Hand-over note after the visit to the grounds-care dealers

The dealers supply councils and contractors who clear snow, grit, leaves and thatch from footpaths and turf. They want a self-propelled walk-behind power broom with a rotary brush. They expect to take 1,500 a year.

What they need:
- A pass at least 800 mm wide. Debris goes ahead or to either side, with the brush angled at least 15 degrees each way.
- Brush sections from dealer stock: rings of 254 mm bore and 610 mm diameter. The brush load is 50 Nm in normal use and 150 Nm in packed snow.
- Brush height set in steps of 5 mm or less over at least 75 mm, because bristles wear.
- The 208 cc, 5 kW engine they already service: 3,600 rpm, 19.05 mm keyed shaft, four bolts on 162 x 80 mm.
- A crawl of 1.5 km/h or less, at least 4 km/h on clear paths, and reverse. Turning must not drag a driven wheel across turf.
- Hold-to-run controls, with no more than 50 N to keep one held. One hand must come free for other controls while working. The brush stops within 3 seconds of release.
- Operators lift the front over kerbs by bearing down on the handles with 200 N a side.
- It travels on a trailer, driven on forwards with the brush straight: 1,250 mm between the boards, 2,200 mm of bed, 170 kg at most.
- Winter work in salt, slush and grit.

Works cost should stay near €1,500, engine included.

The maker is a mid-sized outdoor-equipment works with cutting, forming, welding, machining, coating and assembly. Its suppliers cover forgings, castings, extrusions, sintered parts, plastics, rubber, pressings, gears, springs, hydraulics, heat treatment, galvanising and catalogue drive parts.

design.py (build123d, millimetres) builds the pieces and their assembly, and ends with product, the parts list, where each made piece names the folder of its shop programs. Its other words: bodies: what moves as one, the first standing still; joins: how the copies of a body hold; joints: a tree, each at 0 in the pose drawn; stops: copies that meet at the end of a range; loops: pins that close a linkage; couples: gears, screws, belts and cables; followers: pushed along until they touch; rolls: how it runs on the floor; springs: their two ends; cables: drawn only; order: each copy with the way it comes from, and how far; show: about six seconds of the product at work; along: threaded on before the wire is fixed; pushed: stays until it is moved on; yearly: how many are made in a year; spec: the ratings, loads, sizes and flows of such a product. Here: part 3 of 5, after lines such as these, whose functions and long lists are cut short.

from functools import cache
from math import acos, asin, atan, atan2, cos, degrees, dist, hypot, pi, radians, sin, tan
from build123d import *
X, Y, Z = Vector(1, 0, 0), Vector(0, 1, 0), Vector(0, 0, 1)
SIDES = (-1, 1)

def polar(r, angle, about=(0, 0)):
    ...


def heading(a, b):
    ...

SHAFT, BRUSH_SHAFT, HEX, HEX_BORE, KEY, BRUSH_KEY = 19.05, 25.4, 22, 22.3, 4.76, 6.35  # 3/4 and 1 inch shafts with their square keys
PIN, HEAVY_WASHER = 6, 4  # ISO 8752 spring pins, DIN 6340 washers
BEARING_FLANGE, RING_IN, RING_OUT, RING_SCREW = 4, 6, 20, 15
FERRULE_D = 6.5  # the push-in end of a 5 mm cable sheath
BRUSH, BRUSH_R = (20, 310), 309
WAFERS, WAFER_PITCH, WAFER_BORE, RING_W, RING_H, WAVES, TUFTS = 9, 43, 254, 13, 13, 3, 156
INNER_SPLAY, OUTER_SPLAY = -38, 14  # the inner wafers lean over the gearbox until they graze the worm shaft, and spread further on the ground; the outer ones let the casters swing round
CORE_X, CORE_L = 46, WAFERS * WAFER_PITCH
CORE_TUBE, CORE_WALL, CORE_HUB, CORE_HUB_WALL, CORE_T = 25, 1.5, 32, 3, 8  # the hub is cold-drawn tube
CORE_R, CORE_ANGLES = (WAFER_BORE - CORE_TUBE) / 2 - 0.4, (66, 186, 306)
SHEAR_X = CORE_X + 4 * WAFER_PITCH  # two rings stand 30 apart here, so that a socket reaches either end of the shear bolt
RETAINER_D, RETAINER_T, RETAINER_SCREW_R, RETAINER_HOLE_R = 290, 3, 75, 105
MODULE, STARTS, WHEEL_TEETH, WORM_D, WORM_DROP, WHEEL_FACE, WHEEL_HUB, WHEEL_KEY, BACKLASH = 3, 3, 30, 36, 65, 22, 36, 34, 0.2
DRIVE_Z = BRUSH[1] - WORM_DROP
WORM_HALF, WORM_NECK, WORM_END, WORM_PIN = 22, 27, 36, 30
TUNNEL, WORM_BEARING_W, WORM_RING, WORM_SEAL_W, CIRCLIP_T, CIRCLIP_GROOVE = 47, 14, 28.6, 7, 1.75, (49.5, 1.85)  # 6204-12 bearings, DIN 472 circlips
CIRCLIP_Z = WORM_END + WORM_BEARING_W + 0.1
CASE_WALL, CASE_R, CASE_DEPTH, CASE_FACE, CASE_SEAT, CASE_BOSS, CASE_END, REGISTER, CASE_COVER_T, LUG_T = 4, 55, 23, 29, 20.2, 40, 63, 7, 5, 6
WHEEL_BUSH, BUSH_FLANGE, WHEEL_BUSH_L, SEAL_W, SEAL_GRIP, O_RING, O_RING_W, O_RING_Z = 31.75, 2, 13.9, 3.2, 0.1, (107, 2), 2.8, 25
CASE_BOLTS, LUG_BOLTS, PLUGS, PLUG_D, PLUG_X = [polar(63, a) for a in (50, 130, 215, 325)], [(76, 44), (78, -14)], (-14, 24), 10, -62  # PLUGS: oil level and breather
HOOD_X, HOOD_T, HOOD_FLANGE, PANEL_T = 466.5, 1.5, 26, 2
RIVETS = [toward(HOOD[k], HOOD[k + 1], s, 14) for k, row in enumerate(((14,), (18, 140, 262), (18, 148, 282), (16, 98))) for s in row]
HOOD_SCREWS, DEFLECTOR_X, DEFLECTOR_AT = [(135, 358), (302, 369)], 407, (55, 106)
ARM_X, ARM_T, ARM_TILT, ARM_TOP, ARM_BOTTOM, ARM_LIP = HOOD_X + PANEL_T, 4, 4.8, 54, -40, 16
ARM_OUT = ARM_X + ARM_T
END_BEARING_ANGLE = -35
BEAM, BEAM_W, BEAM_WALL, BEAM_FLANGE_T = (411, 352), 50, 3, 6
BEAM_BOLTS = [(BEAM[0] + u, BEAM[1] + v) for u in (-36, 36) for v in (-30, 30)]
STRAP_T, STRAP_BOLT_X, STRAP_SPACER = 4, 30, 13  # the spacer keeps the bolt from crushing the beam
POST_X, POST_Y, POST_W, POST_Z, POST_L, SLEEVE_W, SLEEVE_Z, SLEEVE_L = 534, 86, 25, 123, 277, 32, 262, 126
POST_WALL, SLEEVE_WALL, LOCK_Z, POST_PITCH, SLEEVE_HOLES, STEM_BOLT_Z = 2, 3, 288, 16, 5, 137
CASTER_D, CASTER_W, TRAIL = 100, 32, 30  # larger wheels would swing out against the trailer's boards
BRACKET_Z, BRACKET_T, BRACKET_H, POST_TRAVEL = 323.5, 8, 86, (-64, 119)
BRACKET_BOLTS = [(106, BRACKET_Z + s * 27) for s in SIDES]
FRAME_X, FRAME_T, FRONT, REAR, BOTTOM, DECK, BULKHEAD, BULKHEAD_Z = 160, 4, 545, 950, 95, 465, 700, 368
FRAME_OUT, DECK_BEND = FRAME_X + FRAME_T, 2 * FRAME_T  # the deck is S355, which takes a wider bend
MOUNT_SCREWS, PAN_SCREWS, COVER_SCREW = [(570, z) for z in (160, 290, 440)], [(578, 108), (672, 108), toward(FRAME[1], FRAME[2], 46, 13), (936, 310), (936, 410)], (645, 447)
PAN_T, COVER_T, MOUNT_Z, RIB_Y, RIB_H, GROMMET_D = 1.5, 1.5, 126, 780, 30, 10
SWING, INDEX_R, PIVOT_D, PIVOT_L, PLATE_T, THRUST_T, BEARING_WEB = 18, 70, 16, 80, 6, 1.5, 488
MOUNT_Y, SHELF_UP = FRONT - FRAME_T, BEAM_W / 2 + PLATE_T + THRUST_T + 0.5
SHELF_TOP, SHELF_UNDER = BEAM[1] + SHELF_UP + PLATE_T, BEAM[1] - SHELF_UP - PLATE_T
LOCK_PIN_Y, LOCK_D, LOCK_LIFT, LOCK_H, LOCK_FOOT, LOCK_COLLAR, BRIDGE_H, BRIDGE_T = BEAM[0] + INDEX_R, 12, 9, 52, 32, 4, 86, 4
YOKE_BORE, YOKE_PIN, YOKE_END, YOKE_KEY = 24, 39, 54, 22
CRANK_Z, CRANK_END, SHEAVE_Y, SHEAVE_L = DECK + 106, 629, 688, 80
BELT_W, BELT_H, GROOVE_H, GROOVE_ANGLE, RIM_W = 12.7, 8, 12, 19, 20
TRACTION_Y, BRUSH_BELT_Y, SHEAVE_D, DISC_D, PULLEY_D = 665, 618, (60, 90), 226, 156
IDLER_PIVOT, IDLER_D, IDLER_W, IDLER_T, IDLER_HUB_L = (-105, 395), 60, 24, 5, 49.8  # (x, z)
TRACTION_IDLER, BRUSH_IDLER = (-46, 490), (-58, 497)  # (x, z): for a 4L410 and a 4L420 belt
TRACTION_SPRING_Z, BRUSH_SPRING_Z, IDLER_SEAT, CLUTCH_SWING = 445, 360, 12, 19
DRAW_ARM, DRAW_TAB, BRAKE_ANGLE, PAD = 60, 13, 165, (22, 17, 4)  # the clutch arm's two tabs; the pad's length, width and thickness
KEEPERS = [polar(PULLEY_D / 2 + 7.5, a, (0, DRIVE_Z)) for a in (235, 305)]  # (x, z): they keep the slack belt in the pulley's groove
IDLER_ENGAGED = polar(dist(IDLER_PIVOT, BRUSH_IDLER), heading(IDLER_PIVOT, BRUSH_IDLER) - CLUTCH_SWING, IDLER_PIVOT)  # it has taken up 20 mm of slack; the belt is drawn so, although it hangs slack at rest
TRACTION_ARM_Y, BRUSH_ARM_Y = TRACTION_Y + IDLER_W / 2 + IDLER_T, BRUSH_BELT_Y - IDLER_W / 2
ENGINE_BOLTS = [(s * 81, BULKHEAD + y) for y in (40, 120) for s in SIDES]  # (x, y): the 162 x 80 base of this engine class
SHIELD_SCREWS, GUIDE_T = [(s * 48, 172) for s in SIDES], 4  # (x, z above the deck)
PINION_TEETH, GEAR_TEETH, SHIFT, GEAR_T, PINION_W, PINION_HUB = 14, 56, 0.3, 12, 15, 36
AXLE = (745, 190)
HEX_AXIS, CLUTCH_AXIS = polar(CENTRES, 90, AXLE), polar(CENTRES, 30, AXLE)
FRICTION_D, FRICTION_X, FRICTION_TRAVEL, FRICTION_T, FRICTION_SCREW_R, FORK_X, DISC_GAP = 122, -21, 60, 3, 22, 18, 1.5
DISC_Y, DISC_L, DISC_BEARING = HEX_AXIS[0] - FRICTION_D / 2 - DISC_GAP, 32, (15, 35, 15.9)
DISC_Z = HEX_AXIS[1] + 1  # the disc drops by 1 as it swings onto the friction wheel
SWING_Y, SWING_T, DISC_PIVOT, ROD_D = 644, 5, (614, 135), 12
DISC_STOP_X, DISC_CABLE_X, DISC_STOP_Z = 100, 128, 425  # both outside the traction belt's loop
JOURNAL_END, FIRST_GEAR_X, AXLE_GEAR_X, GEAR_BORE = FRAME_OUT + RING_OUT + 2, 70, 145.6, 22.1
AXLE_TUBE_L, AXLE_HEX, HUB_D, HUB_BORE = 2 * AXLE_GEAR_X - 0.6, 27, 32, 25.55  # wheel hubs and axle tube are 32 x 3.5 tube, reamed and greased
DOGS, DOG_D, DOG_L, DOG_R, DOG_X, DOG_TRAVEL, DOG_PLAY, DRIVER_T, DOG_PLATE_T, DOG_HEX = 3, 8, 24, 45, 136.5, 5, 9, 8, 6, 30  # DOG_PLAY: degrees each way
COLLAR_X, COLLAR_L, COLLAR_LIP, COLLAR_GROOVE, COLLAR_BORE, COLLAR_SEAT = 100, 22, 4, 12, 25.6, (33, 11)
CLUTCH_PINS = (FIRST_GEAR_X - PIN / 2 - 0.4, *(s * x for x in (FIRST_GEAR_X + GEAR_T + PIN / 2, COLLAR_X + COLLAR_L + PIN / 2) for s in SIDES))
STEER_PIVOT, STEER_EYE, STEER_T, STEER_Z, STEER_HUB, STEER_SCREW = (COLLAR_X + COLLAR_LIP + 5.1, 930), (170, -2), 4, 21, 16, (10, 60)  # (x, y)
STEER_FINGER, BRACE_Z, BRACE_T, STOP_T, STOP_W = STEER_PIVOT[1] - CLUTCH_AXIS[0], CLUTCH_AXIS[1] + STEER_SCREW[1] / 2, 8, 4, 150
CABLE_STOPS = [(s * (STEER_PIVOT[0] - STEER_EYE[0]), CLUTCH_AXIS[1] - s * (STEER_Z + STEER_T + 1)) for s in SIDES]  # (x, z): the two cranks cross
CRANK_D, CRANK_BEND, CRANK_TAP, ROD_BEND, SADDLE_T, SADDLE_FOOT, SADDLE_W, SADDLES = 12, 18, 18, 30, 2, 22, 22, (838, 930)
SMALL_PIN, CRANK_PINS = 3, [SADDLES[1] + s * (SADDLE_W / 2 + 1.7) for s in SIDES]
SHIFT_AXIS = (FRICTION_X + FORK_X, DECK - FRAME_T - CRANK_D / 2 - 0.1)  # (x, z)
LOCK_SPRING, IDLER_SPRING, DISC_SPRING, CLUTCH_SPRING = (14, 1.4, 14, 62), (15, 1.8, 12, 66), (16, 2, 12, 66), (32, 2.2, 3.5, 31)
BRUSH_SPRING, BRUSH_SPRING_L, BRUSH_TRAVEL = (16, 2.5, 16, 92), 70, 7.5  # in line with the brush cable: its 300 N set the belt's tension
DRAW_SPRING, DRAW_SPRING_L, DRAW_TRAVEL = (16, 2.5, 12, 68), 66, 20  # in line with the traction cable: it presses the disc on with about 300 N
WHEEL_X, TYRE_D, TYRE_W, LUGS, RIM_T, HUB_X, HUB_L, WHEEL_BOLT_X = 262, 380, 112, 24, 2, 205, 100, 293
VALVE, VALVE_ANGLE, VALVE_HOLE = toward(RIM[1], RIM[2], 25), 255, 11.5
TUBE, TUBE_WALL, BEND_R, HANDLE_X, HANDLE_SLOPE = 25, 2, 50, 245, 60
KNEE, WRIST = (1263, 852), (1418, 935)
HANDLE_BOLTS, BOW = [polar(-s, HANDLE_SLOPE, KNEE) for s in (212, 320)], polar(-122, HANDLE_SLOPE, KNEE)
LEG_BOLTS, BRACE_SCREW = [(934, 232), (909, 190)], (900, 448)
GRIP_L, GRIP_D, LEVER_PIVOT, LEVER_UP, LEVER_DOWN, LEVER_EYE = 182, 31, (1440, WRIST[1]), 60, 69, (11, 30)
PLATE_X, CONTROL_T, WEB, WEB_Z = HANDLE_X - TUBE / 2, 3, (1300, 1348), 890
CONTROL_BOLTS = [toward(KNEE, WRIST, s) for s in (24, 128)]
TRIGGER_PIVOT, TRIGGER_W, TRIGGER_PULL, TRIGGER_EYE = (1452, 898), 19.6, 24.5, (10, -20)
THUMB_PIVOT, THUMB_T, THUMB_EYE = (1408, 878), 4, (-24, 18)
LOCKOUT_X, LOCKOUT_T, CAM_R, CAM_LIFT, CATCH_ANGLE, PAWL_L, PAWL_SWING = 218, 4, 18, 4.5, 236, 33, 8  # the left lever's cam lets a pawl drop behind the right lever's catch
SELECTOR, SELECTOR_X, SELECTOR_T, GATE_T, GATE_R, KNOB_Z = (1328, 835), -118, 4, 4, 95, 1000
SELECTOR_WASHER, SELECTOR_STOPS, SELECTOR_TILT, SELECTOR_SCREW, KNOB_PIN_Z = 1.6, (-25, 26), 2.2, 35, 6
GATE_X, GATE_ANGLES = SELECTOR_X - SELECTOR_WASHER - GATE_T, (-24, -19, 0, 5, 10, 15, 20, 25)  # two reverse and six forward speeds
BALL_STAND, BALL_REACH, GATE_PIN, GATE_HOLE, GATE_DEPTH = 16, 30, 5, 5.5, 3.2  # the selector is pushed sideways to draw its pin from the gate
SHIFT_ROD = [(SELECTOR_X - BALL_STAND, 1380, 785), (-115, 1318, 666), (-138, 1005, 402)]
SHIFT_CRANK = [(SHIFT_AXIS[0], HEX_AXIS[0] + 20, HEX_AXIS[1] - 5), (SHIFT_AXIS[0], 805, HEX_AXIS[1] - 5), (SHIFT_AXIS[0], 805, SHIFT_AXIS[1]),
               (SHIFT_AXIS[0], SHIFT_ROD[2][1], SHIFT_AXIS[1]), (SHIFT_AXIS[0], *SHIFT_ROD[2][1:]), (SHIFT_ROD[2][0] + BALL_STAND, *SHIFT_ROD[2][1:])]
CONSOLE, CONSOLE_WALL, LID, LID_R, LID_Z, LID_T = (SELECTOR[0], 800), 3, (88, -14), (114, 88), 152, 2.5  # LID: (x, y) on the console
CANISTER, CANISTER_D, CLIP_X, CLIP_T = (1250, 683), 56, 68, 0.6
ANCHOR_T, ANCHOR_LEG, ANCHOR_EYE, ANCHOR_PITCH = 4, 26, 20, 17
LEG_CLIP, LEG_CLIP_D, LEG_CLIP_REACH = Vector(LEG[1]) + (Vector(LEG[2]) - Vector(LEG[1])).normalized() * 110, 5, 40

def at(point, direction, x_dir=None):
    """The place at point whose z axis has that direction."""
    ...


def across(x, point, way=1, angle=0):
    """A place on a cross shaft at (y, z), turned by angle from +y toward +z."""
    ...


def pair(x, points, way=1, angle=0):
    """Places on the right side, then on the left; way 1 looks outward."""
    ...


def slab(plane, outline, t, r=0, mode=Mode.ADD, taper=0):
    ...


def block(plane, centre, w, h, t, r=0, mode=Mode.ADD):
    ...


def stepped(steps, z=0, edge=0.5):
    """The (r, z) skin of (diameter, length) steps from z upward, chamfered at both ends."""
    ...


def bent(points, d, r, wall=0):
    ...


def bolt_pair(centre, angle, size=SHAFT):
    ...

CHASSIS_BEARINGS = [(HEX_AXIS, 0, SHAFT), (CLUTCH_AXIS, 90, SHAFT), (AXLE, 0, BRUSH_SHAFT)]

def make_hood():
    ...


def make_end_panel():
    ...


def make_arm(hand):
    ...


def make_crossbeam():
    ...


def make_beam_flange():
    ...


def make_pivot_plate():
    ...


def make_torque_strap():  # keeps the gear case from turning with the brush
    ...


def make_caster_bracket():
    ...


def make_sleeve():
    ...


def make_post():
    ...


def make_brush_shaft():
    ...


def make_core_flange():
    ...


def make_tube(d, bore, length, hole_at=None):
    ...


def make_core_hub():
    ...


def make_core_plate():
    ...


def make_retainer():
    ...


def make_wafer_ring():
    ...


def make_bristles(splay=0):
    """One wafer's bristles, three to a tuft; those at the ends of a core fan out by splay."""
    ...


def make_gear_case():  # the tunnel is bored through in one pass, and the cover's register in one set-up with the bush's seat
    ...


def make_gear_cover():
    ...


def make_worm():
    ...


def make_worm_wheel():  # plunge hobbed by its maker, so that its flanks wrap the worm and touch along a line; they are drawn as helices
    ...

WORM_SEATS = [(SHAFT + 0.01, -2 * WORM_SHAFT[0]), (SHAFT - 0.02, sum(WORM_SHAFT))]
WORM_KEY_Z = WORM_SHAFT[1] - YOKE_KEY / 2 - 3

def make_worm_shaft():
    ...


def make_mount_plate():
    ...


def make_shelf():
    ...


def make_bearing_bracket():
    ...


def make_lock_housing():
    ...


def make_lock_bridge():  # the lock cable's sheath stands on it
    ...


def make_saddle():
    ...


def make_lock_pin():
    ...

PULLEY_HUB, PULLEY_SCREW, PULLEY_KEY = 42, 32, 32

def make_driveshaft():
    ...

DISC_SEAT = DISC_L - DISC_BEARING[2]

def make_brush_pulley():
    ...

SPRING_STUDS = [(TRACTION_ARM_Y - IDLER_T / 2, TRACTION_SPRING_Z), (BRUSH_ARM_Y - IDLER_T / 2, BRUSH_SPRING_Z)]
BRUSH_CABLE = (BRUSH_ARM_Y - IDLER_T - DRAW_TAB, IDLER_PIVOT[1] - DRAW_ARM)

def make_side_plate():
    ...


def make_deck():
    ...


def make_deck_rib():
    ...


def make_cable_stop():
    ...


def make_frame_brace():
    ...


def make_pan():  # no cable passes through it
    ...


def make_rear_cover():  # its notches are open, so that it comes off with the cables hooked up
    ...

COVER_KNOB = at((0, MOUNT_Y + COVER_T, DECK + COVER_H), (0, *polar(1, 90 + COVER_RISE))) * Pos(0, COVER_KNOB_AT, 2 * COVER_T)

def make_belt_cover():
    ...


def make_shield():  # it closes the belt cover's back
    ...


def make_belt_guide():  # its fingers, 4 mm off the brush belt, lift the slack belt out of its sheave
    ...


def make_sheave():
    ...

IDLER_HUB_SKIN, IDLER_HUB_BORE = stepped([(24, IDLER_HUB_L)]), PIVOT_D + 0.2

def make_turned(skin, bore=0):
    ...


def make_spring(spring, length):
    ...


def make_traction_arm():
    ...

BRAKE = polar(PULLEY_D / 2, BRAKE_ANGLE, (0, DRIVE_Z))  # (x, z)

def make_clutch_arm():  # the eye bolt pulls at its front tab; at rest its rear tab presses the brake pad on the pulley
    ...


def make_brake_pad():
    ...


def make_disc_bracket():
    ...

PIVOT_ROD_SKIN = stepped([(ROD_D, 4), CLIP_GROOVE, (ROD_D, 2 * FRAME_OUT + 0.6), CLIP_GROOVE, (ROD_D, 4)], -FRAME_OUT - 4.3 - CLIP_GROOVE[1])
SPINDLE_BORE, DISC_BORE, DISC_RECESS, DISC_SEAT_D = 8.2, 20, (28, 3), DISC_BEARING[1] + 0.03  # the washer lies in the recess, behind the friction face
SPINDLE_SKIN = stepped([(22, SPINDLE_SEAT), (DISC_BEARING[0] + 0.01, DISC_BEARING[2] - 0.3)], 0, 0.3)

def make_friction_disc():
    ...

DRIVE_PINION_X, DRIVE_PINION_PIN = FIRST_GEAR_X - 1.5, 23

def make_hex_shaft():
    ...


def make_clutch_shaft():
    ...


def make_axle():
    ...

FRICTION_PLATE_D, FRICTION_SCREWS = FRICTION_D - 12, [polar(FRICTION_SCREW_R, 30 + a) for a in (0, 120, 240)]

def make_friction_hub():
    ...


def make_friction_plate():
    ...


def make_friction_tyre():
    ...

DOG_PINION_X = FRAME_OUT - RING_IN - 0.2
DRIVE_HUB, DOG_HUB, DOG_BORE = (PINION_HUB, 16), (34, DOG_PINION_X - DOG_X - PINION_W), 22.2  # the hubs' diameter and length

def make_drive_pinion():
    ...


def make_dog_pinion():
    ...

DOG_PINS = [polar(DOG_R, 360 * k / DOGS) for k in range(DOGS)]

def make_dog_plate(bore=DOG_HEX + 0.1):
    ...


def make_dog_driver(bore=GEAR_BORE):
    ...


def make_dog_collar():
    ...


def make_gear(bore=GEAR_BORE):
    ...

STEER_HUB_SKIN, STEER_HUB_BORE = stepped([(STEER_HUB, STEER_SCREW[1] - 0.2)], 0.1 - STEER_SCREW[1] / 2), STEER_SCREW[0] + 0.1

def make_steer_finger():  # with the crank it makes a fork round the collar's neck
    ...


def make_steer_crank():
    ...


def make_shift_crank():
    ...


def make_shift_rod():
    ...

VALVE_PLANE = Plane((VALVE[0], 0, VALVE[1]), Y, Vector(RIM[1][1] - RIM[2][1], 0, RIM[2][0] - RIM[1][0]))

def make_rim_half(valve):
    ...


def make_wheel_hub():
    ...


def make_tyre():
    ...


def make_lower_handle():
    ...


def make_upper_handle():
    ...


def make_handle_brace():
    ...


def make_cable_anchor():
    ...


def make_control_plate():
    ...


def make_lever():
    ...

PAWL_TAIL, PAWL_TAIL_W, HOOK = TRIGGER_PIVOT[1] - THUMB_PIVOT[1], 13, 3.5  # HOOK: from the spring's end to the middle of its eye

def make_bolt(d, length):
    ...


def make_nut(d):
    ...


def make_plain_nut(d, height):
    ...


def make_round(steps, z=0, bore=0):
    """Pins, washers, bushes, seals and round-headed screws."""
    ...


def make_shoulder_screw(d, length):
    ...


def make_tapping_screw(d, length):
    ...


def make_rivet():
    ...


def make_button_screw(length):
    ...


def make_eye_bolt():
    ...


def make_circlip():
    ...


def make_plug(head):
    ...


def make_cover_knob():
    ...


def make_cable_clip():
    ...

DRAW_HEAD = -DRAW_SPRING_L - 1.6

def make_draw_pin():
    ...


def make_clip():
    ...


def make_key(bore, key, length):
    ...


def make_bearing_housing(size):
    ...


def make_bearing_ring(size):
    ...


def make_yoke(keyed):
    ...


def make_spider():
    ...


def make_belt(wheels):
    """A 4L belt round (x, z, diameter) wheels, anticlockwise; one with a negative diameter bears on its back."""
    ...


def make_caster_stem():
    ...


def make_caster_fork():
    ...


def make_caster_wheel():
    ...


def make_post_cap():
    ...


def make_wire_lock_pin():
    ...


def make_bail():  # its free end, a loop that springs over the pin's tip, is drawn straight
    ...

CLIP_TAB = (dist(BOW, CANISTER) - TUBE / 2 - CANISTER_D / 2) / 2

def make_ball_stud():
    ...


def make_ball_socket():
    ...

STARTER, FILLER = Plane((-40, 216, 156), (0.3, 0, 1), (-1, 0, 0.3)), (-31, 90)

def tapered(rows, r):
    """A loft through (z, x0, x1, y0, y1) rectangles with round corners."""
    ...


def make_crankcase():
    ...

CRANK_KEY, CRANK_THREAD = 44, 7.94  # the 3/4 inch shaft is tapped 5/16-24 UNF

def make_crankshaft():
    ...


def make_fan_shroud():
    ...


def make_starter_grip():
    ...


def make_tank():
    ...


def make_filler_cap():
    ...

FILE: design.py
def make_muffler():
    with BuildPart() as p:
        loft(list(tapered([(244, 124, 234, -4, 62), (252, 116, 242, -10, 68), (332, 116, 242, -10, 68), (344, 128, 230, 2, 56)], 14)), ruled=True)
        slab(Plane.XZ.offset(-32), [(132, 250), (222, 250), (216, 180), (198, 152), (166, 152), (146, 200)], 38, 10)
        block(Plane.XZ.offset(-4), (160, 221), 82, 26, 10, 8)
        bent([(160, 2, 250), (160, 2, 190), (178, 10, 168)], 32, 22)
        for x in (131, 190):
            slab(Plane.XZ.offset(6), [polar(7, 60 * k, (x, 221)) for k in range(6)], 7)
    return p.part

def make_muffler_cage():
    with BuildPart() as p:
        for z in (222, 248, 274, 300, 326):
            bent([(104, 78, z), (104, -22, z), (254, -22, z), (254, 78, z)] if z > 240 else [(150, -22, z), (254, -22, z), (254, 78, z)], 3.4, 12)
        for z in (172, 196):
            bent([(150, -22, z), (254, -22, z), (254, 29, z)], 3.4, 12)
        bent([(156, -19.5, 160), (156, -19.5, 356), (156, 70, 356), (156, 70, 330)], 3.8, 14)
        bent([(165, -19.5, 154), (240, -19.5, 154), (240, -19.5, 356), (240, 76, 356)], 3.8, 14)
        for y in (0, 32, 64):
            bent([(106.5, y, 244), (106.5, y, 353.5), (251.5, y, 353.5), (251.5, y, 218)], 3.6, 14)
    return p.part


def make_air_cleaner():
    with BuildPart() as p:
        loft(list(tapered([(225, 104, 200, 140, 190), (262, 92, 226, 86, 196), (326, 92, 226, 86, 196), (342, 106, 212, 100, 182)], 22)), ruled=True)
    return p.part


# ---- Places ----
def forward(x, y, z):
    return at((x, y, z), -Y)


def rearward(x, y, z):
    return at((x, y, z), Y)


def upward(x, y, z):
    return at((x, y, z), Z)


def downward(x, y, z):
    return at((x, y, z), -Z)


def lifted(places, z):
    return [p * Pos(0, 0, z) for p in places]


def flipped(places, z):
    """Where the nuts of these bolts sit, a grip of z further on."""
    return [p * Pos(0, 0, -z) * Rot(180, 0, 0) for p in places]


def radial(place, r, z, angle=0):
    return place * Rot(0, 0, angle) * at((r, 0, z), X)


def spot(place, *point):
    return list((place * Pos(*point)).position)


HEX_ANGLE, CLUTCH_ANGLE = -30, 150 + 180 / GEAR_TEETH
AXLE_ANGLE = 30 + 180 / GEAR_TEETH - (CLUTCH_ANGLE - 210) * PINION_TEETH / GEAR_TEETH
CORES = pair(CORE_X, [BRUSH], 1, CORE_ANGLES[0])
WAFER = {(s, k): across(s * (CORE_X + (k + 0.5) * WAFER_PITCH), BRUSH, s * (-1) ** k, CORE_ANGLES[k % 3]) for s in SIDES for k in range(WAFERS)}
CASES = GEAR_COVER, CASE = [across(0, BRUSH, -1, 180), across(0, BRUSH)]
WORM, JOINT = at((0, BRUSH[0], DRIVE_Z), Y, Z), rearward(0, BEAM[0], DRIVE_Z)
CASE_SCREWS, LUG_SCREWS = [GEAR_COVER * Pos(*q, CASE_FACE + CASE_COVER_T) for q in CASE_BOLTS], [CASE * Pos(*q, STRAP_T) for q in LUG_BOLTS]
WORM_ENDS, PLUG_SEATS = [WORM * Rot(a, 0, 0) for a in (180, 0)], [CASE * at((PLUG_X, y, 0), -X) for y in PLUGS]
END_BEARINGS = pair(ARM_X, [BRUSH], -1, END_BEARING_ANGLE)
SHAFT_BEARINGS = [across(s * FRAME_OUT, c, s, a) for c, a, _ in CHASSIS_BEARINGS for s in SIDES] + [forward(0, BEARING_WEB, DRIVE_Z), rearward(0, FRONT, DRIVE_Z)]
BEARING_SIZES = [size for *_, size in CHASSIS_BEARINGS for s in SIDES] + [SHAFT, SHAFT]
BEARING_STUDS = [p * Pos(*q) for p, size in zip(SHAFT_BEARINGS, BEARING_SIZES) for q in bolt_pair((0, 0), 0, size)]
END_BOLTS = [p * Pos(*q, BEARING_FLANGE) for p in END_BEARINGS for q in bolt_pair((0, 0), 0, BRUSH_SHAFT)]

ARM_BOLTS, CASTER_BOLTS = pair(ARM_X - BEAM_FLANGE_T, BEAM_BOLTS, -1), pair(ARM_X, BRACKET_BOLTS, -1)

SHEAR_BOLTS = [radial(p, CORE_HUB / 2, SHEAR_X - CORE_X, 90) for p in CORES]
POSTS = [upward(s * POST_X, POST_Y, POST_Z) for s in SIDES]
HEIGHT_PINS = [at((s * POST_X, POST_Y, LOCK_Z), -Y, X * s - Z) for s in SIDES]
STEM_BOLTS = [forward(s * POST_X, POST_Y - POST_W / 2, STEM_BOLT_Z) for s in SIDES]
STRAP_BOLT = rearward(STRAP_BOLT_X, BEAM[0] + BEAM_W / 2, BEAM[1])
CRANK, PULLEY, DISC = forward(0, SHEAVE_Y, CRANK_Z), forward(0, BRUSH_BELT_Y + RIM_W / 2, DRIVE_Z), forward(0, DISC_Y, DISC_Z)
IDLERS = [forward(TRACTION_IDLER[0], TRACTION_Y, TRACTION_IDLER[1]), rearward(BRUSH_IDLER[0], BRUSH_BELT_Y, BRUSH_IDLER[1])]
IDLER_HEADS, IDLER_NUTS = lifted(IDLERS, IDLER_W / 2), flipped(IDLERS, IDLER_W / 2 + IDLER_T)  # the brush idler's washer lies under the nut, across the slot
IDLER_SPRINGS, DRAW_PIN = [across(-FRAME_X, q) for q in SPRING_STUDS], rearward(DISC_CABLE_X, SWING_Y, DISC_STOP_Z)
IDLER_SPRING_L, DISC_SPRING_L = FRAME_X + IDLER_PIVOT[0] - IDLER_SEAT, BULKHEAD - SWING_Y - SWING_T
EYE_BOLT = at((IDLER_PIVOT[0], BRUSH_CABLE[0], IDLER_PIVOT[1]), X, Z) * Rot(0, CLUTCH_SWING, 0) * Pos(-DRAW_ARM, 0, 0)
BRAKE_PAD = at((BRAKE[0], BRUSH_ARM_Y + IDLER_T + PAD[1] / 2, BRAKE[1]), X, Z) * Rot(0, BRAKE_ANGLE, 0)
KEEPER_BOLTS = [forward(x, MOUNT_Y, z) for x, z in KEEPERS]
CLUTCH_SPRING_X = CLUTCH_PINS[2] + PIN / 2
CLUTCH_SPRING_L, LOCK_SPRING_L = COLLAR_X + COLLAR_SEAT[1] - CLUTCH_SPRING_X, LOCK_H - LOCK_COLLAR
COLLARS, DOG_PINIONS = pair(COLLAR_X, [CLUTCH_AXIS], 1, CLUTCH_ANGLE), pair(DOG_PINION_X, [CLUTCH_AXIS], -1, CLUTCH_ANGLE)
SPINDLE, FRICTION = rearward(0, SWING_Y + SWING_T, DISC_Z), across(FRICTION_X, HEX_AXIS, 1, HEX_ANGLE)
DRIVE_PINION, CLUTCH_SHAFT = across(DRIVE_PINION_X, HEX_AXIS, 1, HEX_ANGLE), across(0, CLUTCH_AXIS, 1, CLUTCH_ANGLE)
STEER = [upward(-STEER_PIVOT[0], STEER_PIVOT[1], CLUTCH_AXIS[1]), at((*STEER_PIVOT, CLUTCH_AXIS[1]), -Z, -X)]
SADDLE_BOLTS = [upward(SHIFT_AXIS[0] + s * SADDLE_FOOT, y, DECK) for y in SADDLES for s in SIDES]
WHEELS, AXLES = pair(WHEEL_X, [AXLE], 1, VALVE_ANGLE), pair(0, [AXLE], 1, AXLE_ANGLE)
WHEEL_BOLTS = [radial(p, HUB_D / 2, WHEEL_BOLT_X, 90) for p in AXLES]
ENGINE, DASH = Pos(0, BULKHEAD, DECK), Pos(0, *CONSOLE)
JOINT_BOLTS, PLATE_BOLTS = pair(HANDLE_X + TUBE / 2, HANDLE_BOLTS), pair(HANDLE_X + TUBE / 2, CONTROL_BOLTS)
ANCHORS = pair(HANDLE_X - 1.5 * TUBE, HANDLE_BOLTS[:1], -1, HANDLE_SLOPE + 180)
# The five cables, in this order: brush, traction, angle lock, right and left steering.
ADJUSTERS = [ANCHORS[k] * at((ANCHOR_LEG + ANCHOR_T / 2, row * SIDES[k] * ANCHOR_PITCH, ANCHOR_EYE), X) for k, row in ((0, 0), (1, 0), (0, -1), (0, 1), (1, 1))]
FERRULES = [across(-FRAME_OUT, BRUSH_CABLE, -1), rearward(DISC_CABLE_X, BULKHEAD + FRAME_T, DISC_STOP_Z), upward(0, LOCK_PIN_Y, SHELF_TOP + SADDLE_T + BRIDGE_H + BRIDGE_T), *(rearward(x, REAR, z) for x, z in CABLE_STOPS)]
LEG_CLIPS = [at((s * LEG_CLIP.X, LEG_CLIP.Y, LEG_CLIP.Z), -X * s, (0, *polar(1, -20))) for s in SIDES]
LEVERS = [Pos(s * HANDLE_X, *LEVER_PIVOT) * Rot(LEVER_UP, 0, 0) for s in SIDES]
TRIGGERS = [across(s * (PLATE_X + TRIGGER_W / 2 + 0.2), TRIGGER_PIVOT) for s in SIDES]
LEVER_PINS, TRIGGER_PINS = pair(HANDLE_X + 17.5, [LEVER_PIVOT]), pair(PLATE_X + 20, [TRIGGER_PIVOT])
THUMB_X = CONTROL_T - PLATE_X + 0.5
THUMB_PIN, SELECTOR_PIN = across(CONTROL_T - PLATE_X + 5, THUMB_PIVOT), across(GATE_X, SELECTOR, -1)
SELECTOR_SEAT, SELECTOR_SPRING_L = across(SELECTOR_X + SELECTOR_T, SELECTOR), GATE_X + SELECTOR_SCREW - 1.6 - SELECTOR_X - SELECTOR_T
LOCKOUT_PLANES, SPRING_BOLTS = (-LOCKOUT_X - LOCKOUT_T, LOCKOUT_X), [across(PLATE_X, THUMB_PIVOT), across(LOCKOUT_X + LOCKOUT_T, (TRIGGER_PIVOT[0], THUMB_PIVOT[1]))]
LEVER_PLATES = [Pos(x, *LEVER_PIVOT) * Rot(LEVER_UP, 0, 0) for x in LOCKOUT_PLANES]
LOCKOUT_HOOK = at((LOCKOUT_X - 11, THUMB_PIVOT[0] - HOOK, THUMB_PIVOT[1]), Y, Z)
BALLS = [at(q, -X) for q in SHIFT_ROD[::2]]
SOCKETS = [at(q, way.cross(X.cross(way)), way) for q in SHIFT_ROD[::2] for way in [(Vector(SHIFT_ROD[1]) - Vector(q)).normalized()]]
BOW_CLIPS = [across(s * CLIP_X, BOW, 1, heading(BOW, CANISTER)) for s in SIDES]
CLIP_BOLTS = [radial(p * Pos(TUBE / 2 + CLIP_TAB, 0), 2 * CLIP_T, 0, 90) for p in BOW_CLIPS]

if __name__ == "__main__":
    bristles, ring, gear, lever, tyre = make_bristles(), make_wafer_ring(), make_gear(AXLE_HEX + 0.1), make_lever(), make_tyre()
    assembly = Compound(children=[
        Pos(0, *BRUSH) * make_hood(),  # Hood-1
        *[Pos(x, *BRUSH) * make_end_panel() for x in (-ARM_X, HOOD_X)],  # End panel
        *[p * make_rivet() for p in pair(ARM_X, RIVETS)],  # Rivet
        *[p * make_round([(8.75, 0.9), (11, 4)], -0.9, 6) for p in pair(HOOD_X, HOOD_SCREWS, -1)],  # Clinch nut
        *[p * make_bolt(6, 12) for p in pair(ARM_OUT, HOOD_SCREWS)],  # Hood screw
        Pos(-ARM_X, *BRUSH) * make_arm(-1),  # Right arm-1
        Pos(ARM_X, *BRUSH) * make_arm(1),  # Left arm-1
        across(0, BEAM) * make_crossbeam(),  # Crossbeam-1
        *[Pos(x, *BEAM) * make_beam_flange() for x in (-ARM_X, ARM_X - BEAM_FLANGE_T)],  # Beam flange
        *[Pos(0, BEAM[0], BEAM[1] + z) * make_pivot_plate() for z in (BEAM_W / 2, -BEAM_W / 2 - PLATE_T)],  # Pivot plate
        *[p * make_bolt(10, 30) for p in ARM_BOLTS],  # Arm bolt
        *[p * make_round([(20, 2)], 0, 10.5) for p in flipped(ARM_BOLTS, BEAM_FLANGE_T + ARM_T)],  # Arm washer
        *[p * make_nut(10) for p in flipped(ARM_BOLTS, BEAM_FLANGE_T + ARM_T + 2)],  # Arm nut
        *[at((s * ARM_OUT, POST_Y, BRACKET_Z), Z * s, X * s) * make_caster_bracket() for s in SIDES],  # Caster bracket
        *[p * make_bolt(10, 30) for p in CASTER_BOLTS],  # Bracket bolt
        *[p * make_nut(10) for p in flipped(CASTER_BOLTS, ARM_T + BRACKET_T)],  # Bracket nut
        *[p * make_sleeve() for p in lifted(POSTS, SLEEVE_Z - POST_Z)],  # Sleeve
        *[p * make_post() for p in POSTS],  # Post
        *[p * make_post_cap() for p in lifted(POSTS, POST_L)],  # Post cap
        *[p * make_wire_lock_pin() for p in HEIGHT_PINS],  # Wire lock pin
        *[p * make_bail() for p in HEIGHT_PINS],  # Bail
        *[p * make_caster_stem() for p in POSTS],  # Caster stem
        *[p * make_caster_fork() for p in POSTS],  # Caster fork
        *[p * make_caster_wheel() for p in pair(POST_X, [(POST_Y + TRAIL, CASTER_D / 2)])],  # Caster wheel
        *[p * make_bolt(6, 35) for p in STEM_BOLTS],  # Stem bolt
        *[p * make_nut(6) for p in flipped(STEM_BOLTS, POST_W)],  # Stem nut
        *[p * make_bearing_housing(BRUSH_SHAFT) for p in END_BEARINGS],  # End bearing
        *[p * make_bearing_ring(BRUSH_SHAFT) for p in END_BEARINGS],  # End bearing ring
        *[radial(p, BRUSH_SHAFT / 2 + 5, RING_SCREW, 90) * make_round([(6, 5)], -5) for p in END_BEARINGS],  # End set screw
        *[p * make_bolt(8, 20) for p in END_BOLTS],  # End bolt
        *[p * make_nut(8) for p in flipped(END_BOLTS, BEARING_FLANGE + ARM_T)],  # End nut
        across(0, BRUSH, 1, CORE_ANGLES[0]) * make_brush_shaft(),  # Brush shaft-1
        across(0, BRUSH, 1, CORE_ANGLES[0]) * make_key(BRUSH_SHAFT, BRUSH_KEY, WHEEL_KEY),  # Wheel key-1
        across(0, BRUSH, 1, CORE_ANGLES[0]) * make_worm_wheel(),  # Worm wheel-1
        *[p * make_core_flange() for p in lifted(CORES, -RETAINER_T)],  # Core flange
        *[p * make_core_hub() for p in CORES],  # Core hub
        *[p * make_tube(CORE_TUBE, CORE_TUBE - 2 * CORE_WALL, CORE_L) for p in pair(CORE_X, [polar(CORE_R, a, BRUSH) for a in CORE_ANGLES])],  # Core tube
        *[p * make_core_plate() for p in lifted(CORES, CORE_L - CORE_T)],  # Core plate
        *[p * make_bolt(6, 45) for p in SHEAR_BOLTS],  # Shear bolt
        *[p * make_nut(6) for p in flipped(SHEAR_BOLTS, CORE_HUB)],  # Shear nut
        *[p * ring for p in WAFER.values()],  # Wafer ring
        *[WAFER[s, 0] * make_bristles(INNER_SPLAY) for s in SIDES],  # Inner bristles
        *[WAFER[s, k] * bristles for s in SIDES for k in range(1, WAFERS - 1)],  # Bristles
        *[WAFER[s, WAFERS - 1] * make_bristles(OUTER_SPLAY) for s in SIDES],  # Outer bristles
        *[p * make_retainer() for p in lifted(CORES, CORE_L)],  # Retainer
        *[p * make_bolt(8, 12) for p in pair(CORE_X + CORE_L + RETAINER_T, [polar(RETAINER_SCREW_R, a, BRUSH) for a in CORE_ANGLES])],  # Retainer screw
        CASE * make_gear_case(),  # Gear case-1
        GEAR_COVER * make_gear_cover(),  # Gear cover-1
        GEAR_COVER * Pos(0, 0, O_RING_Z) * Solid.make_torus(sum(O_RING) / 2, O_RING[1] / 2),  # O-ring-1
        *[p * make_bolt(6, 16) for p in CASE_SCREWS],  # Case screw
        PLUG_SEATS[0] * make_plug(4),  # Level plug-1
        PLUG_SEATS[1] * make_plug(10),  # Breather-1
        *[p * make_round([(38, BUSH_FLANGE), (WHEEL_BUSH + 0.04, WHEEL_BUSH_L)], CASE_SEAT - BUSH_FLANGE, BRUSH_SHAFT + 0.06) for p in CASES],  # Wheel bush
        *[p * make_round([(WHEEL_BUSH + SEAL_GRIP, SEAL_W)], CASE_BOSS - SEAL_W - 1, BRUSH_SHAFT) for p in CASES],  # Wheel seal
        WORM * make_worm(),  # Worm-1
        WORM * make_worm_shaft(),  # Worm shaft-1
        radial(WORM, 0, -WORM_PIN) * make_round([(PIN, 26)], -13),  # Worm pin-1

        WORM * Pos(0, 0, WORM_KEY_Z) * make_key(SHAFT, KEY, YOKE_KEY),  # Yoke key-1

        *[p * make_round([(TUNNEL, WORM_BEARING_W)], WORM_END, WORM_RING + 0.1) for p in WORM_ENDS],  # Worm bearing
        *[p * make_round([(WORM_RING, WORM_BEARING_W)], WORM_END, SHAFT) for p in WORM_ENDS],  # Worm bearing ring
        *[p * make_circlip() for p in lifted(WORM_ENDS, CIRCLIP_Z)],  # Circlip
        WORM_ENDS[0] * make_round([(TUNNEL + SEAL_GRIP, WORM_SEAL_W)], CASE_END - WORM_SEAL_W - 1),  # Sealing cap-1
        WORM_ENDS[1] * make_round([(TUNNEL + SEAL_GRIP, WORM_SEAL_W)], CASE_END - WORM_SEAL_W - 1, WORM_SEATS[1][0]),  # Worm seal-1
        Pos(0, *BRUSH) * make_torque_strap(),  # Torque strap-1
        *[p * make_bolt(8, 25) for p in LUG_SCREWS],  # Lug bolt
        *[p * make_nut(8) for p in flipped(LUG_SCREWS, STRAP_T + LUG_T)],  # Lug nut
        STRAP_BOLT * make_bolt(8, 70),  # Strap bolt-1
        STRAP_BOLT * make_round([(STRAP_SPACER, BEAM_W - BEAM_WALL)], BEAM_WALL - BEAM_W, 8.4),  # Strap spacer-1
        *[p * make_nut(8) for p in flipped([STRAP_BOLT], BEAM_W + STRAP_T)],  # Strap nut

        Pos(0, MOUNT_Y, DRIVE_Z) * make_mount_plate(),  # Mount plate-1
        *[Pos(0, BEAM[0], z) * make_shelf() for z in (SHELF_TOP - PLATE_T, SHELF_UNDER)],  # Shelf
        Pos(0, BEARING_WEB, DRIVE_Z) * make_bearing_bracket(),  # Bearing bracket-1
        *[p * make_bolt(8, 20) for p in pair(FRAME_OUT + FRAME_T + 0.2, MOUNT_SCREWS)],  # Mount bolt
        *[p * make_nut(8) for p in pair(FRAME_X, MOUNT_SCREWS, -1)],  # Mount nut
        upward(0, BEAM[0], SHELF_TOP + THRUST_T) * make_shoulder_screw(PIVOT_D, PIVOT_L),  # Pivot bolt-1
        downward(0, BEAM[0], SHELF_TOP + THRUST_T - PIVOT_L) * make_round([(24, 2.5)], 0, 13),  # Pivot washer-1
        downward(0, BEAM[0], SHELF_TOP + THRUST_T - PIVOT_L - 2.5) * make_nut(12),  # Pivot nut-1
        *[Pos(0, BEAM[0], z) * make_round([(32, THRUST_T)], 0, 18) for z in (BEAM[1] + BEAM_W / 2 + PLATE_T, SHELF_UNDER + PLATE_T, SHELF_TOP)],  # Thrust washer
        Pos(0, LOCK_PIN_Y, SHELF_TOP) * make_lock_pin(),  # Lock pin-1
        Pos(0, LOCK_PIN_Y, SHELF_TOP + LOCK_COLLAR) * make_spring(LOCK_SPRING, LOCK_SPRING_L),  # Lock spring-1
        Pos(0, LOCK_PIN_Y, SHELF_TOP) * make_lock_housing(),  # Lock housing-1
        Pos(0, LOCK_PIN_Y, SHELF_TOP + SADDLE_T) * make_lock_bridge(),  # Lock bridge-1
        Pos(-LOCK_FOOT, LOCK_PIN_Y, SHELF_TOP + SADDLE_T) * make_bolt(6, 8),  # Lock screw-1
        Pos(LOCK_FOOT, LOCK_PIN_Y, SHELF_TOP + SADDLE_T + BRIDGE_T) * make_bolt(6, 12),  # Bridge screw-1
        JOINT * make_yoke(False),  # Yoke-1
        at(JOINT.position, -Y, Z) * make_yoke(True),  # Sliding yoke-1
        upward(0, BEAM[0], DRIVE_Z) * make_spider(),  # Spider-1
        radial(JOINT, 0, YOKE_PIN) * make_round([(PIN, 40)], -20),  # Yoke pin-1
        JOINT * make_driveshaft(),  # Driveshaft-1
        PULLEY * Pos(0, 0, PULLEY_HUB / 2) * make_key(SHAFT, KEY, PULLEY_KEY),  # Pulley key-1
        PULLEY * make_brush_pulley(),  # Brush pulley-1
        radial(PULLEY, (SHAFT + KEY) / 2 + 8, PULLEY_SCREW) * make_round([(6, 8)], -8),  # Pulley set screw-1
        *[p * make_bolt(8, 90) for p in KEEPER_BOLTS],  # Belt keeper
        *[p * make_nut(8) for p in flipped(KEEPER_BOLTS, FRAME_T)],  # Keeper nut
        *[p * make_bearing_housing(SHAFT) for p in SHAFT_BEARINGS[:4] + SHAFT_BEARINGS[6:]],  # Bearing
        *[p * make_bearing_ring(SHAFT) for p in SHAFT_BEARINGS[:4] + SHAFT_BEARINGS[6:]],  # Bearing ring
        *[p * make_bearing_housing(BRUSH_SHAFT) for p in SHAFT_BEARINGS[4:6]],  # Axle bearing
        *[p * make_bearing_ring(BRUSH_SHAFT) for p in SHAFT_BEARINGS[4:6]],  # Axle bearing ring
        *[radial(p, size / 2 + 5, RING_SCREW, 90) * make_round([(6, 5)], -5) for p, size in zip(SHAFT_BEARINGS, BEARING_SIZES)],  # Set screw
        *[p * make_round([(8, 20)]) for p in lifted(BEARING_STUDS, -FRAME_T)],  # Bearing stud
        *[p * make_nut(8) for p in lifted(BEARING_STUDS, BEARING_FLANGE)],  # Bearing nut

        *[Pos(x, *AXLE) * make_side_plate() for x in (-FRAME_OUT, FRAME_X)],  # Side plate
        ENGINE * make_deck(),  # Deck-1
        Pos(0, RIB_Y, DECK - FRAME_T) * make_deck_rib(),  # Deck rib-1
        Pos(0, STEER_PIVOT[1], BRACE_Z) * make_frame_brace(),  # Frame brace-1
        Pos(0, REAR, BRACE_Z) * make_cable_stop(),  # Cable stop-1
        Pos(0, *AXLE) * make_pan(),  # Pan-1
        Pos(0, REAR, DECK) * make_rear_cover(),  # Rear cover-1
        *[p * make_tapping_screw(4.8, 13) for p in pair(FRAME_OUT, PAN_SCREWS)],  # Pan screw
        forward(DISC_CABLE_X, REAR, DISC_STOP_Z) * make_round([(14, 2), (GROMMET_D, PAN_T), (12, 2)], -2, 5),  # Grommet-1
        Pos(0, MOUNT_Y, DECK) * make_belt_cover(),  # Belt cover-1
        *[p * make_bolt(6, 12) for p in pair(FRAME_OUT + COVER_T + 0.2, [COVER_SCREW])],  # Cover screw
        *[p * make_round([(8.75, 0.9), (11, 4)], -0.9, 6) for p in pair(FRAME_X, [COVER_SCREW], -1)],  # Cover nut
        COVER_KNOB * make_cover_knob(),  # Cover knob-1
        ENGINE * make_shield(),  # Shield-1
        ENGINE * Pos(0, -COVER_T) * make_belt_guide(),  # Belt guide-1
        *[ENGINE * forward(x, -COVER_T - GUIDE_T, z) * make_bolt(8, 20) for x, z in SHIELD_SCREWS],  # Shield screw
        ENGINE * make_crankcase(),  # Crankcase-1
        CRANK * make_crankshaft(),  # Crankshaft-1
        ENGINE * make_fan_shroud(),  # Fan shroud-1
        ENGINE * STARTER.offset(56).location * Rot(90, 0, 0) * make_starter_grip(),  # Starter grip-1
        ENGINE * at((-116, 168, 122), -X) * make_turned(stepped([(12, 4), (26, 12)], 0, 2)),  # Stop knob-1
        ENGINE * make_tank(),  # Fuel tank-1
        ENGINE * Pos(*FILLER, 360) * make_filler_cap(),  # Filler cap-1
        ENGINE * make_muffler(),  # Muffler-1
        ENGINE * make_muffler_cage(),  # Muffler cage-1
        ENGINE * make_air_cleaner(),  # Air cleaner-1
        *[downward(x, y, DECK - FRAME_T) * make_bolt(8, 30) for x, y in ENGINE_BOLTS],  # Engine bolt
        *[upward(x, y, DECK + 14) * make_nut(8) for x, y in ENGINE_BOLTS],  # Engine nut
        CRANK * Pos(0, 0, (SHEAVE_Y - CRANK_END) / 2) * make_key(SHAFT, KEY, CRANK_KEY),  # Crank key-1
        CRANK * make_sheave(),  # Sheave-1
        CRANK * make_round([(23, HEAVY_WASHER)], SHEAVE_L, 8.4),  # Sheave washer-1
        CRANK * Pos(0, 0, SHEAVE_L + HEAVY_WASHER) * make_bolt(CRANK_THREAD, 44.5),  # Sheave bolt-1
        Pos(0, TRACTION_Y, CRANK_Z) * make_belt([(0, DISC_Z, DISC_D), (0, CRANK_Z, SHEAVE_D[0]), (*TRACTION_IDLER, -IDLER_D)]),  # Traction belt-1
        Pos(0, BRUSH_BELT_Y, CRANK_Z) * make_belt([(0, DRIVE_Z, PULLEY_D), (0, CRANK_Z, SHEAVE_D[1]), (*IDLER_ENGAGED, -IDLER_D)]),  # Brush belt-1
        forward(IDLER_PIVOT[0], BULKHEAD - 100, IDLER_PIVOT[1]) * make_shoulder_screw(PIVOT_D, 100),  # Idler stud-1
        rearward(IDLER_PIVOT[0], BULKHEAD + FRAME_T, IDLER_PIVOT[1]) * make_plain_nut(12, 10.8),  # Stud nut-1
        *[forward(IDLER_PIVOT[0], BULKHEAD - y - 0.1, IDLER_PIVOT[1]) * make_turned(IDLER_HUB_SKIN, IDLER_HUB_BORE) for y in (0, 50)],  # Idler hub
        Pos(IDLER_PIVOT[0], TRACTION_ARM_Y, IDLER_PIVOT[1]) * make_traction_arm(),  # Traction arm-1
        Pos(IDLER_PIVOT[0], BRUSH_ARM_Y, IDLER_PIVOT[1]) * make_clutch_arm(),  # Clutch arm-1
        BRAKE_PAD * make_brake_pad(),  # Brake pad-1
        EYE_BOLT * make_eye_bolt(),  # Eye bolt-1
        EYE_BOLT * Pos(0, 0, IDLER_T) * make_spring(BRUSH_SPRING, BRUSH_SPRING_L),  # Brush spring-1
        EYE_BOLT * Pos(0, 0, IDLER_T + BRUSH_SPRING_L) * make_round([(16, 1.6)], 0, 8.4),  # Eye washer-1
        EYE_BOLT * Pos(0, 0, IDLER_T + BRUSH_SPRING_L + 1.6) * make_nut(8),  # Eye nut-1
        *[p * make_round([(IDLER_D + 6, 2), (IDLER_D, 16), (IDLER_D + 6, 2)], -10, 17.1) for p in IDLERS],  # Idler
        *[p * make_round([(17, IDLER_W)], -IDLER_W / 2, 10.1) for p in IDLERS],  # Idler bearing
        *[p * make_round([(20, 2)], 0, 10.5) for p in (IDLER_HEADS[0], IDLER_NUTS[1])],  # Idler washer
        *[p * make_bolt(10, 45) for p in (IDLER_HEADS[0] * Pos(0, 0, 2), IDLER_HEADS[1])],  # Idler bolt
        *[p * make_nut(10) for p in (IDLER_NUTS[0], IDLER_NUTS[1] * Pos(0, 0, 2))],  # Idler nut
        *[p * make_spring(IDLER_SPRING, IDLER_SPRING_L) for p in IDLER_SPRINGS],  # Idler spring
        *[p * make_round([(8, 20)]) for p in lifted(IDLER_SPRINGS, -FRAME_T)],  # Spring guide
        *[p * make_round([(FERRULE_D + 0.04, 4), (10, 2), (7, 10)], -4, 2.6) for p in FERRULES],  # Ferrule
        *[p * make_round([(6, 40), (9, 10)], -22, 2.6) for p in ADJUSTERS],  # Cable adjuster
        *[p * make_plain_nut(6, 3) for p in ADJUSTERS + flipped(ADJUSTERS, ANCHOR_T)],  # Adjuster nut
        *[p * make_cable_clip() for p in LEG_CLIPS],  # Cable clip

        Pos(0, *DISC_PIVOT) * make_disc_bracket(),  # Disc bracket-1
        across(0, DISC_PIVOT) * make_turned(PIVOT_ROD_SKIN),  # Pivot rod-1
        *[p * make_clip() for p in pair(FRAME_OUT + 0.32, [DISC_PIVOT], 1, 90)],  # Rod clip
        forward(DISC_STOP_X, SWING_Y, DISC_STOP_Z) * make_bolt(8, 70),  # Stop screw-1
        rearward(DISC_STOP_X, BULKHEAD + FRAME_T, DISC_STOP_Z) * make_plain_nut(8, 6.8),  # Stop nut-1
        DRAW_PIN * make_draw_pin(),  # Draw pin-1
        DRAW_PIN * Pos(0, 0, DRAW_HEAD) * make_round([(16, 1.6)], 0, 8.4),  # Draw washer-1
        DRAW_PIN * Pos(0, 0, -DRAW_SPRING_L) * make_spring(DRAW_SPRING, DRAW_SPRING_L),  # Draw spring-1
        rearward(DISC_STOP_X, SWING_Y + SWING_T, DISC_STOP_Z) * make_spring(DISC_SPRING, DISC_SPRING_L),  # Disc spring-1
        SPINDLE * make_turned(SPINDLE_SKIN, SPINDLE_BORE),  # Spindle-1
        DISC * make_friction_disc(),  # Friction disc-1
        DISC * make_round([(DISC_BEARING[1], DISC_BEARING[2])], DISC_SEAT, 24.6),  # Disc bearing-1
        DISC * make_round([(24.5, DISC_BEARING[2])], DISC_SEAT, DISC_BEARING[0]),  # Disc bearing ring-1
        DISC * make_round([(24, 2)], DISC_SEAT - 2, 8.4),  # Spindle washer-1
        forward(0, SWING_Y, DISC_Z) * make_button_screw(35),  # Spindle screw-1
        *[p * make_nut(8) for p in flipped([DISC], 2 - DISC_SEAT)],  # Spindle nut
        across(0, HEX_AXIS, 1, HEX_ANGLE) * make_hex_shaft(),  # Hex shaft-1
        FRICTION * make_friction_hub(),  # Friction hub-1

        FRICTION * make_friction_plate(),  # Friction plate-1
        FRICTION * make_friction_tyre(),  # Friction tyre-1
        *[FRICTION * at((*q, -FRICTION_T / 2), -Z) * make_bolt(6, 12) for q in FRICTION_SCREWS],  # Friction screw

        DRIVE_PINION * make_drive_pinion(),  # Drive pinion-1
        radial(DRIVE_PINION, 0, DRIVE_PINION_PIN, 90) * make_round([(PIN, 36)], -18),  # Pinion pin-1
        CLUTCH_SHAFT * make_clutch_shaft(),  # Clutch shaft-1
        *[radial(CLUTCH_SHAFT, 0, x, 90) * make_round([(PIN, 36)], -18) for x in CLUTCH_PINS],  # Clutch pin
        *[p * gear for p in lifted(AXLES, AXLE_GEAR_X + 0.2)],  # Axle gear
        CLUTCH_SHAFT * Pos(0, 0, FIRST_GEAR_X) * make_gear(),  # Gear-1
        *[p * make_spring(CLUTCH_SPRING, CLUTCH_SPRING_L) for p in pair(CLUTCH_SPRING_X, [CLUTCH_AXIS])],  # Clutch spring
        *[p * make_dog_collar() for p in COLLARS],  # Dog collar
        *[p * Pos(q) * make_turned(stepped([(DOG_D, DOG_L)], COLLAR_LIP + COLLAR_GROOVE + 0.5)) for p in COLLARS for q in DOG_PINS],  # Dog pin
        *[p * make_dog_driver() for p in lifted(COLLARS, COLLAR_L + PIN + 0.1)],  # Dog driver
        *[p * make_dog_plate() for p in lifted(DOG_PINIONS, PINION_W)],  # Dog plate
        *[p * make_dog_pinion() for p in DOG_PINIONS],  # Dog pinion
        *[p * make_round([(DOG_BORE + 0.04, SHAFT)], 1, SHAFT + 0.06) for p in DOG_PINIONS],  # Pinion bush
        *[p * make_turned(STEER_HUB_SKIN, STEER_HUB_BORE) for p in STEER],  # Crank hub
        *[p * make_steer_crank() for p in lifted(STEER, STEER_Z)],  # Steering crank
        *[p * make_steer_finger() for p in lifted(STEER, -STEER_Z - STEER_T)],  # Steering finger
        *[downward(s * STEER_PIVOT[0], STEER_PIVOT[1], BRACE_Z - STEER_SCREW[1]) * make_shoulder_screw(*STEER_SCREW) for s in SIDES],  # Crank screw
        *[p * make_axle() for p in AXLES],  # Axle
        across(-AXLE_TUBE_L / 2, AXLE) * make_tube(HUB_D, HUB_BORE, AXLE_TUBE_L),  # Axle tube-1
        *[p * make_wheel_hub() for p in lifted(AXLES, HUB_X)],  # Wheel hub
        *[p * make_rim_half(True) for p in WHEELS],  # Outer rim
        *[p * make_rim_half(False) for p in flipped(WHEELS, 0)],  # Inner rim
        *[p * tyre for p in WHEELS],  # Tyre
        *[p * VALVE_PLANE.location * make_round([(15, 3), (VALVE_HOLE, RIM_T), (14, 3), (8, 18)], -4) for p in WHEELS],  # Valve
        *[p * make_bolt(6, 40) for p in WHEEL_BOLTS],  # Wheel bolt
        *[p * make_nut(6) for p in flipped(WHEEL_BOLTS, HUB_D)],  # Wheel nut
        Pos(SHIFT_CRANK[2]) * make_shift_crank(),  # Shift crank-1
        *[downward(SHIFT_AXIS[0], y, DECK - FRAME_T) * make_saddle() for y in SADDLES],  # Saddle
        *[p * make_bolt(6, 16) for p in SADDLE_BOLTS],  # Saddle bolt
        *[p * make_nut(6) for p in flipped(SADDLE_BOLTS, FRAME_T + SADDLE_T)],  # Saddle nut
        *[across(SHIFT_AXIS[0], (y, SHIFT_AXIS[1])) * make_round([(SMALL_PIN, 22)], -11) for y in CRANK_PINS],  # Crank pin
        Pos(SHIFT_ROD[1]) * make_shift_rod(),  # Shift rod-1
        *[p * make_ball_stud() for p in BALLS],  # Ball stud
        *[p * make_ball_socket() for p in SOCKETS],  # Ball socket
        *[radial(p, BALL_REACH, 0) * make_plain_nut(8, 4) for p in SOCKETS],  # Jam nut
        *[p * make_nut(8) for p in flipped(BALLS[:1], BALL_STAND + SELECTOR_T)],  # Ball nut

        Pos(0, *BOW) * make_lower_handle(),  # Lower handle-1
        *[p * make_bolt(8, 40) for p in pair(FRAME_OUT + TUBE, LEG_BOLTS)],  # Leg bolt
        *[p * make_nut(8) for p in pair(FRAME_X, LEG_BOLTS, -1)],  # Leg nut
        *[Pos(s * HANDLE_X, *WRIST) * make_upper_handle() for s in SIDES],  # Upper handle
        *[p * make_handle_brace() for p in pair(FRAME_OUT, [BRACE_SCREW], 1, heading(BRACE_SCREW, HANDLE_BOLTS[1]))],  # Handle brace
        *[p * make_bolt(8, 20) for p in pair(FRAME_OUT + 4, [BRACE_SCREW])],  # Brace bolt
        *[p * make_nut(8) for p in pair(FRAME_X, [BRACE_SCREW], -1)],  # Brace nut
        *[p * make_bolt(8, 65) for p in JOINT_BOLTS],  # Handle bolt
        *[p * make_nut(8) for p in flipped(JOINT_BOLTS, 2 * TUBE + 4)],  # Handle nut
        *[p * make_cable_anchor() for p in ANCHORS],  # Cable anchor
        Pos(0, CONSOLE[0], WEB_Z) * make_control_plate(),  # Control plate-1
        *[p * make_bolt(6, 35) for p in PLATE_BOLTS],  # Plate bolt
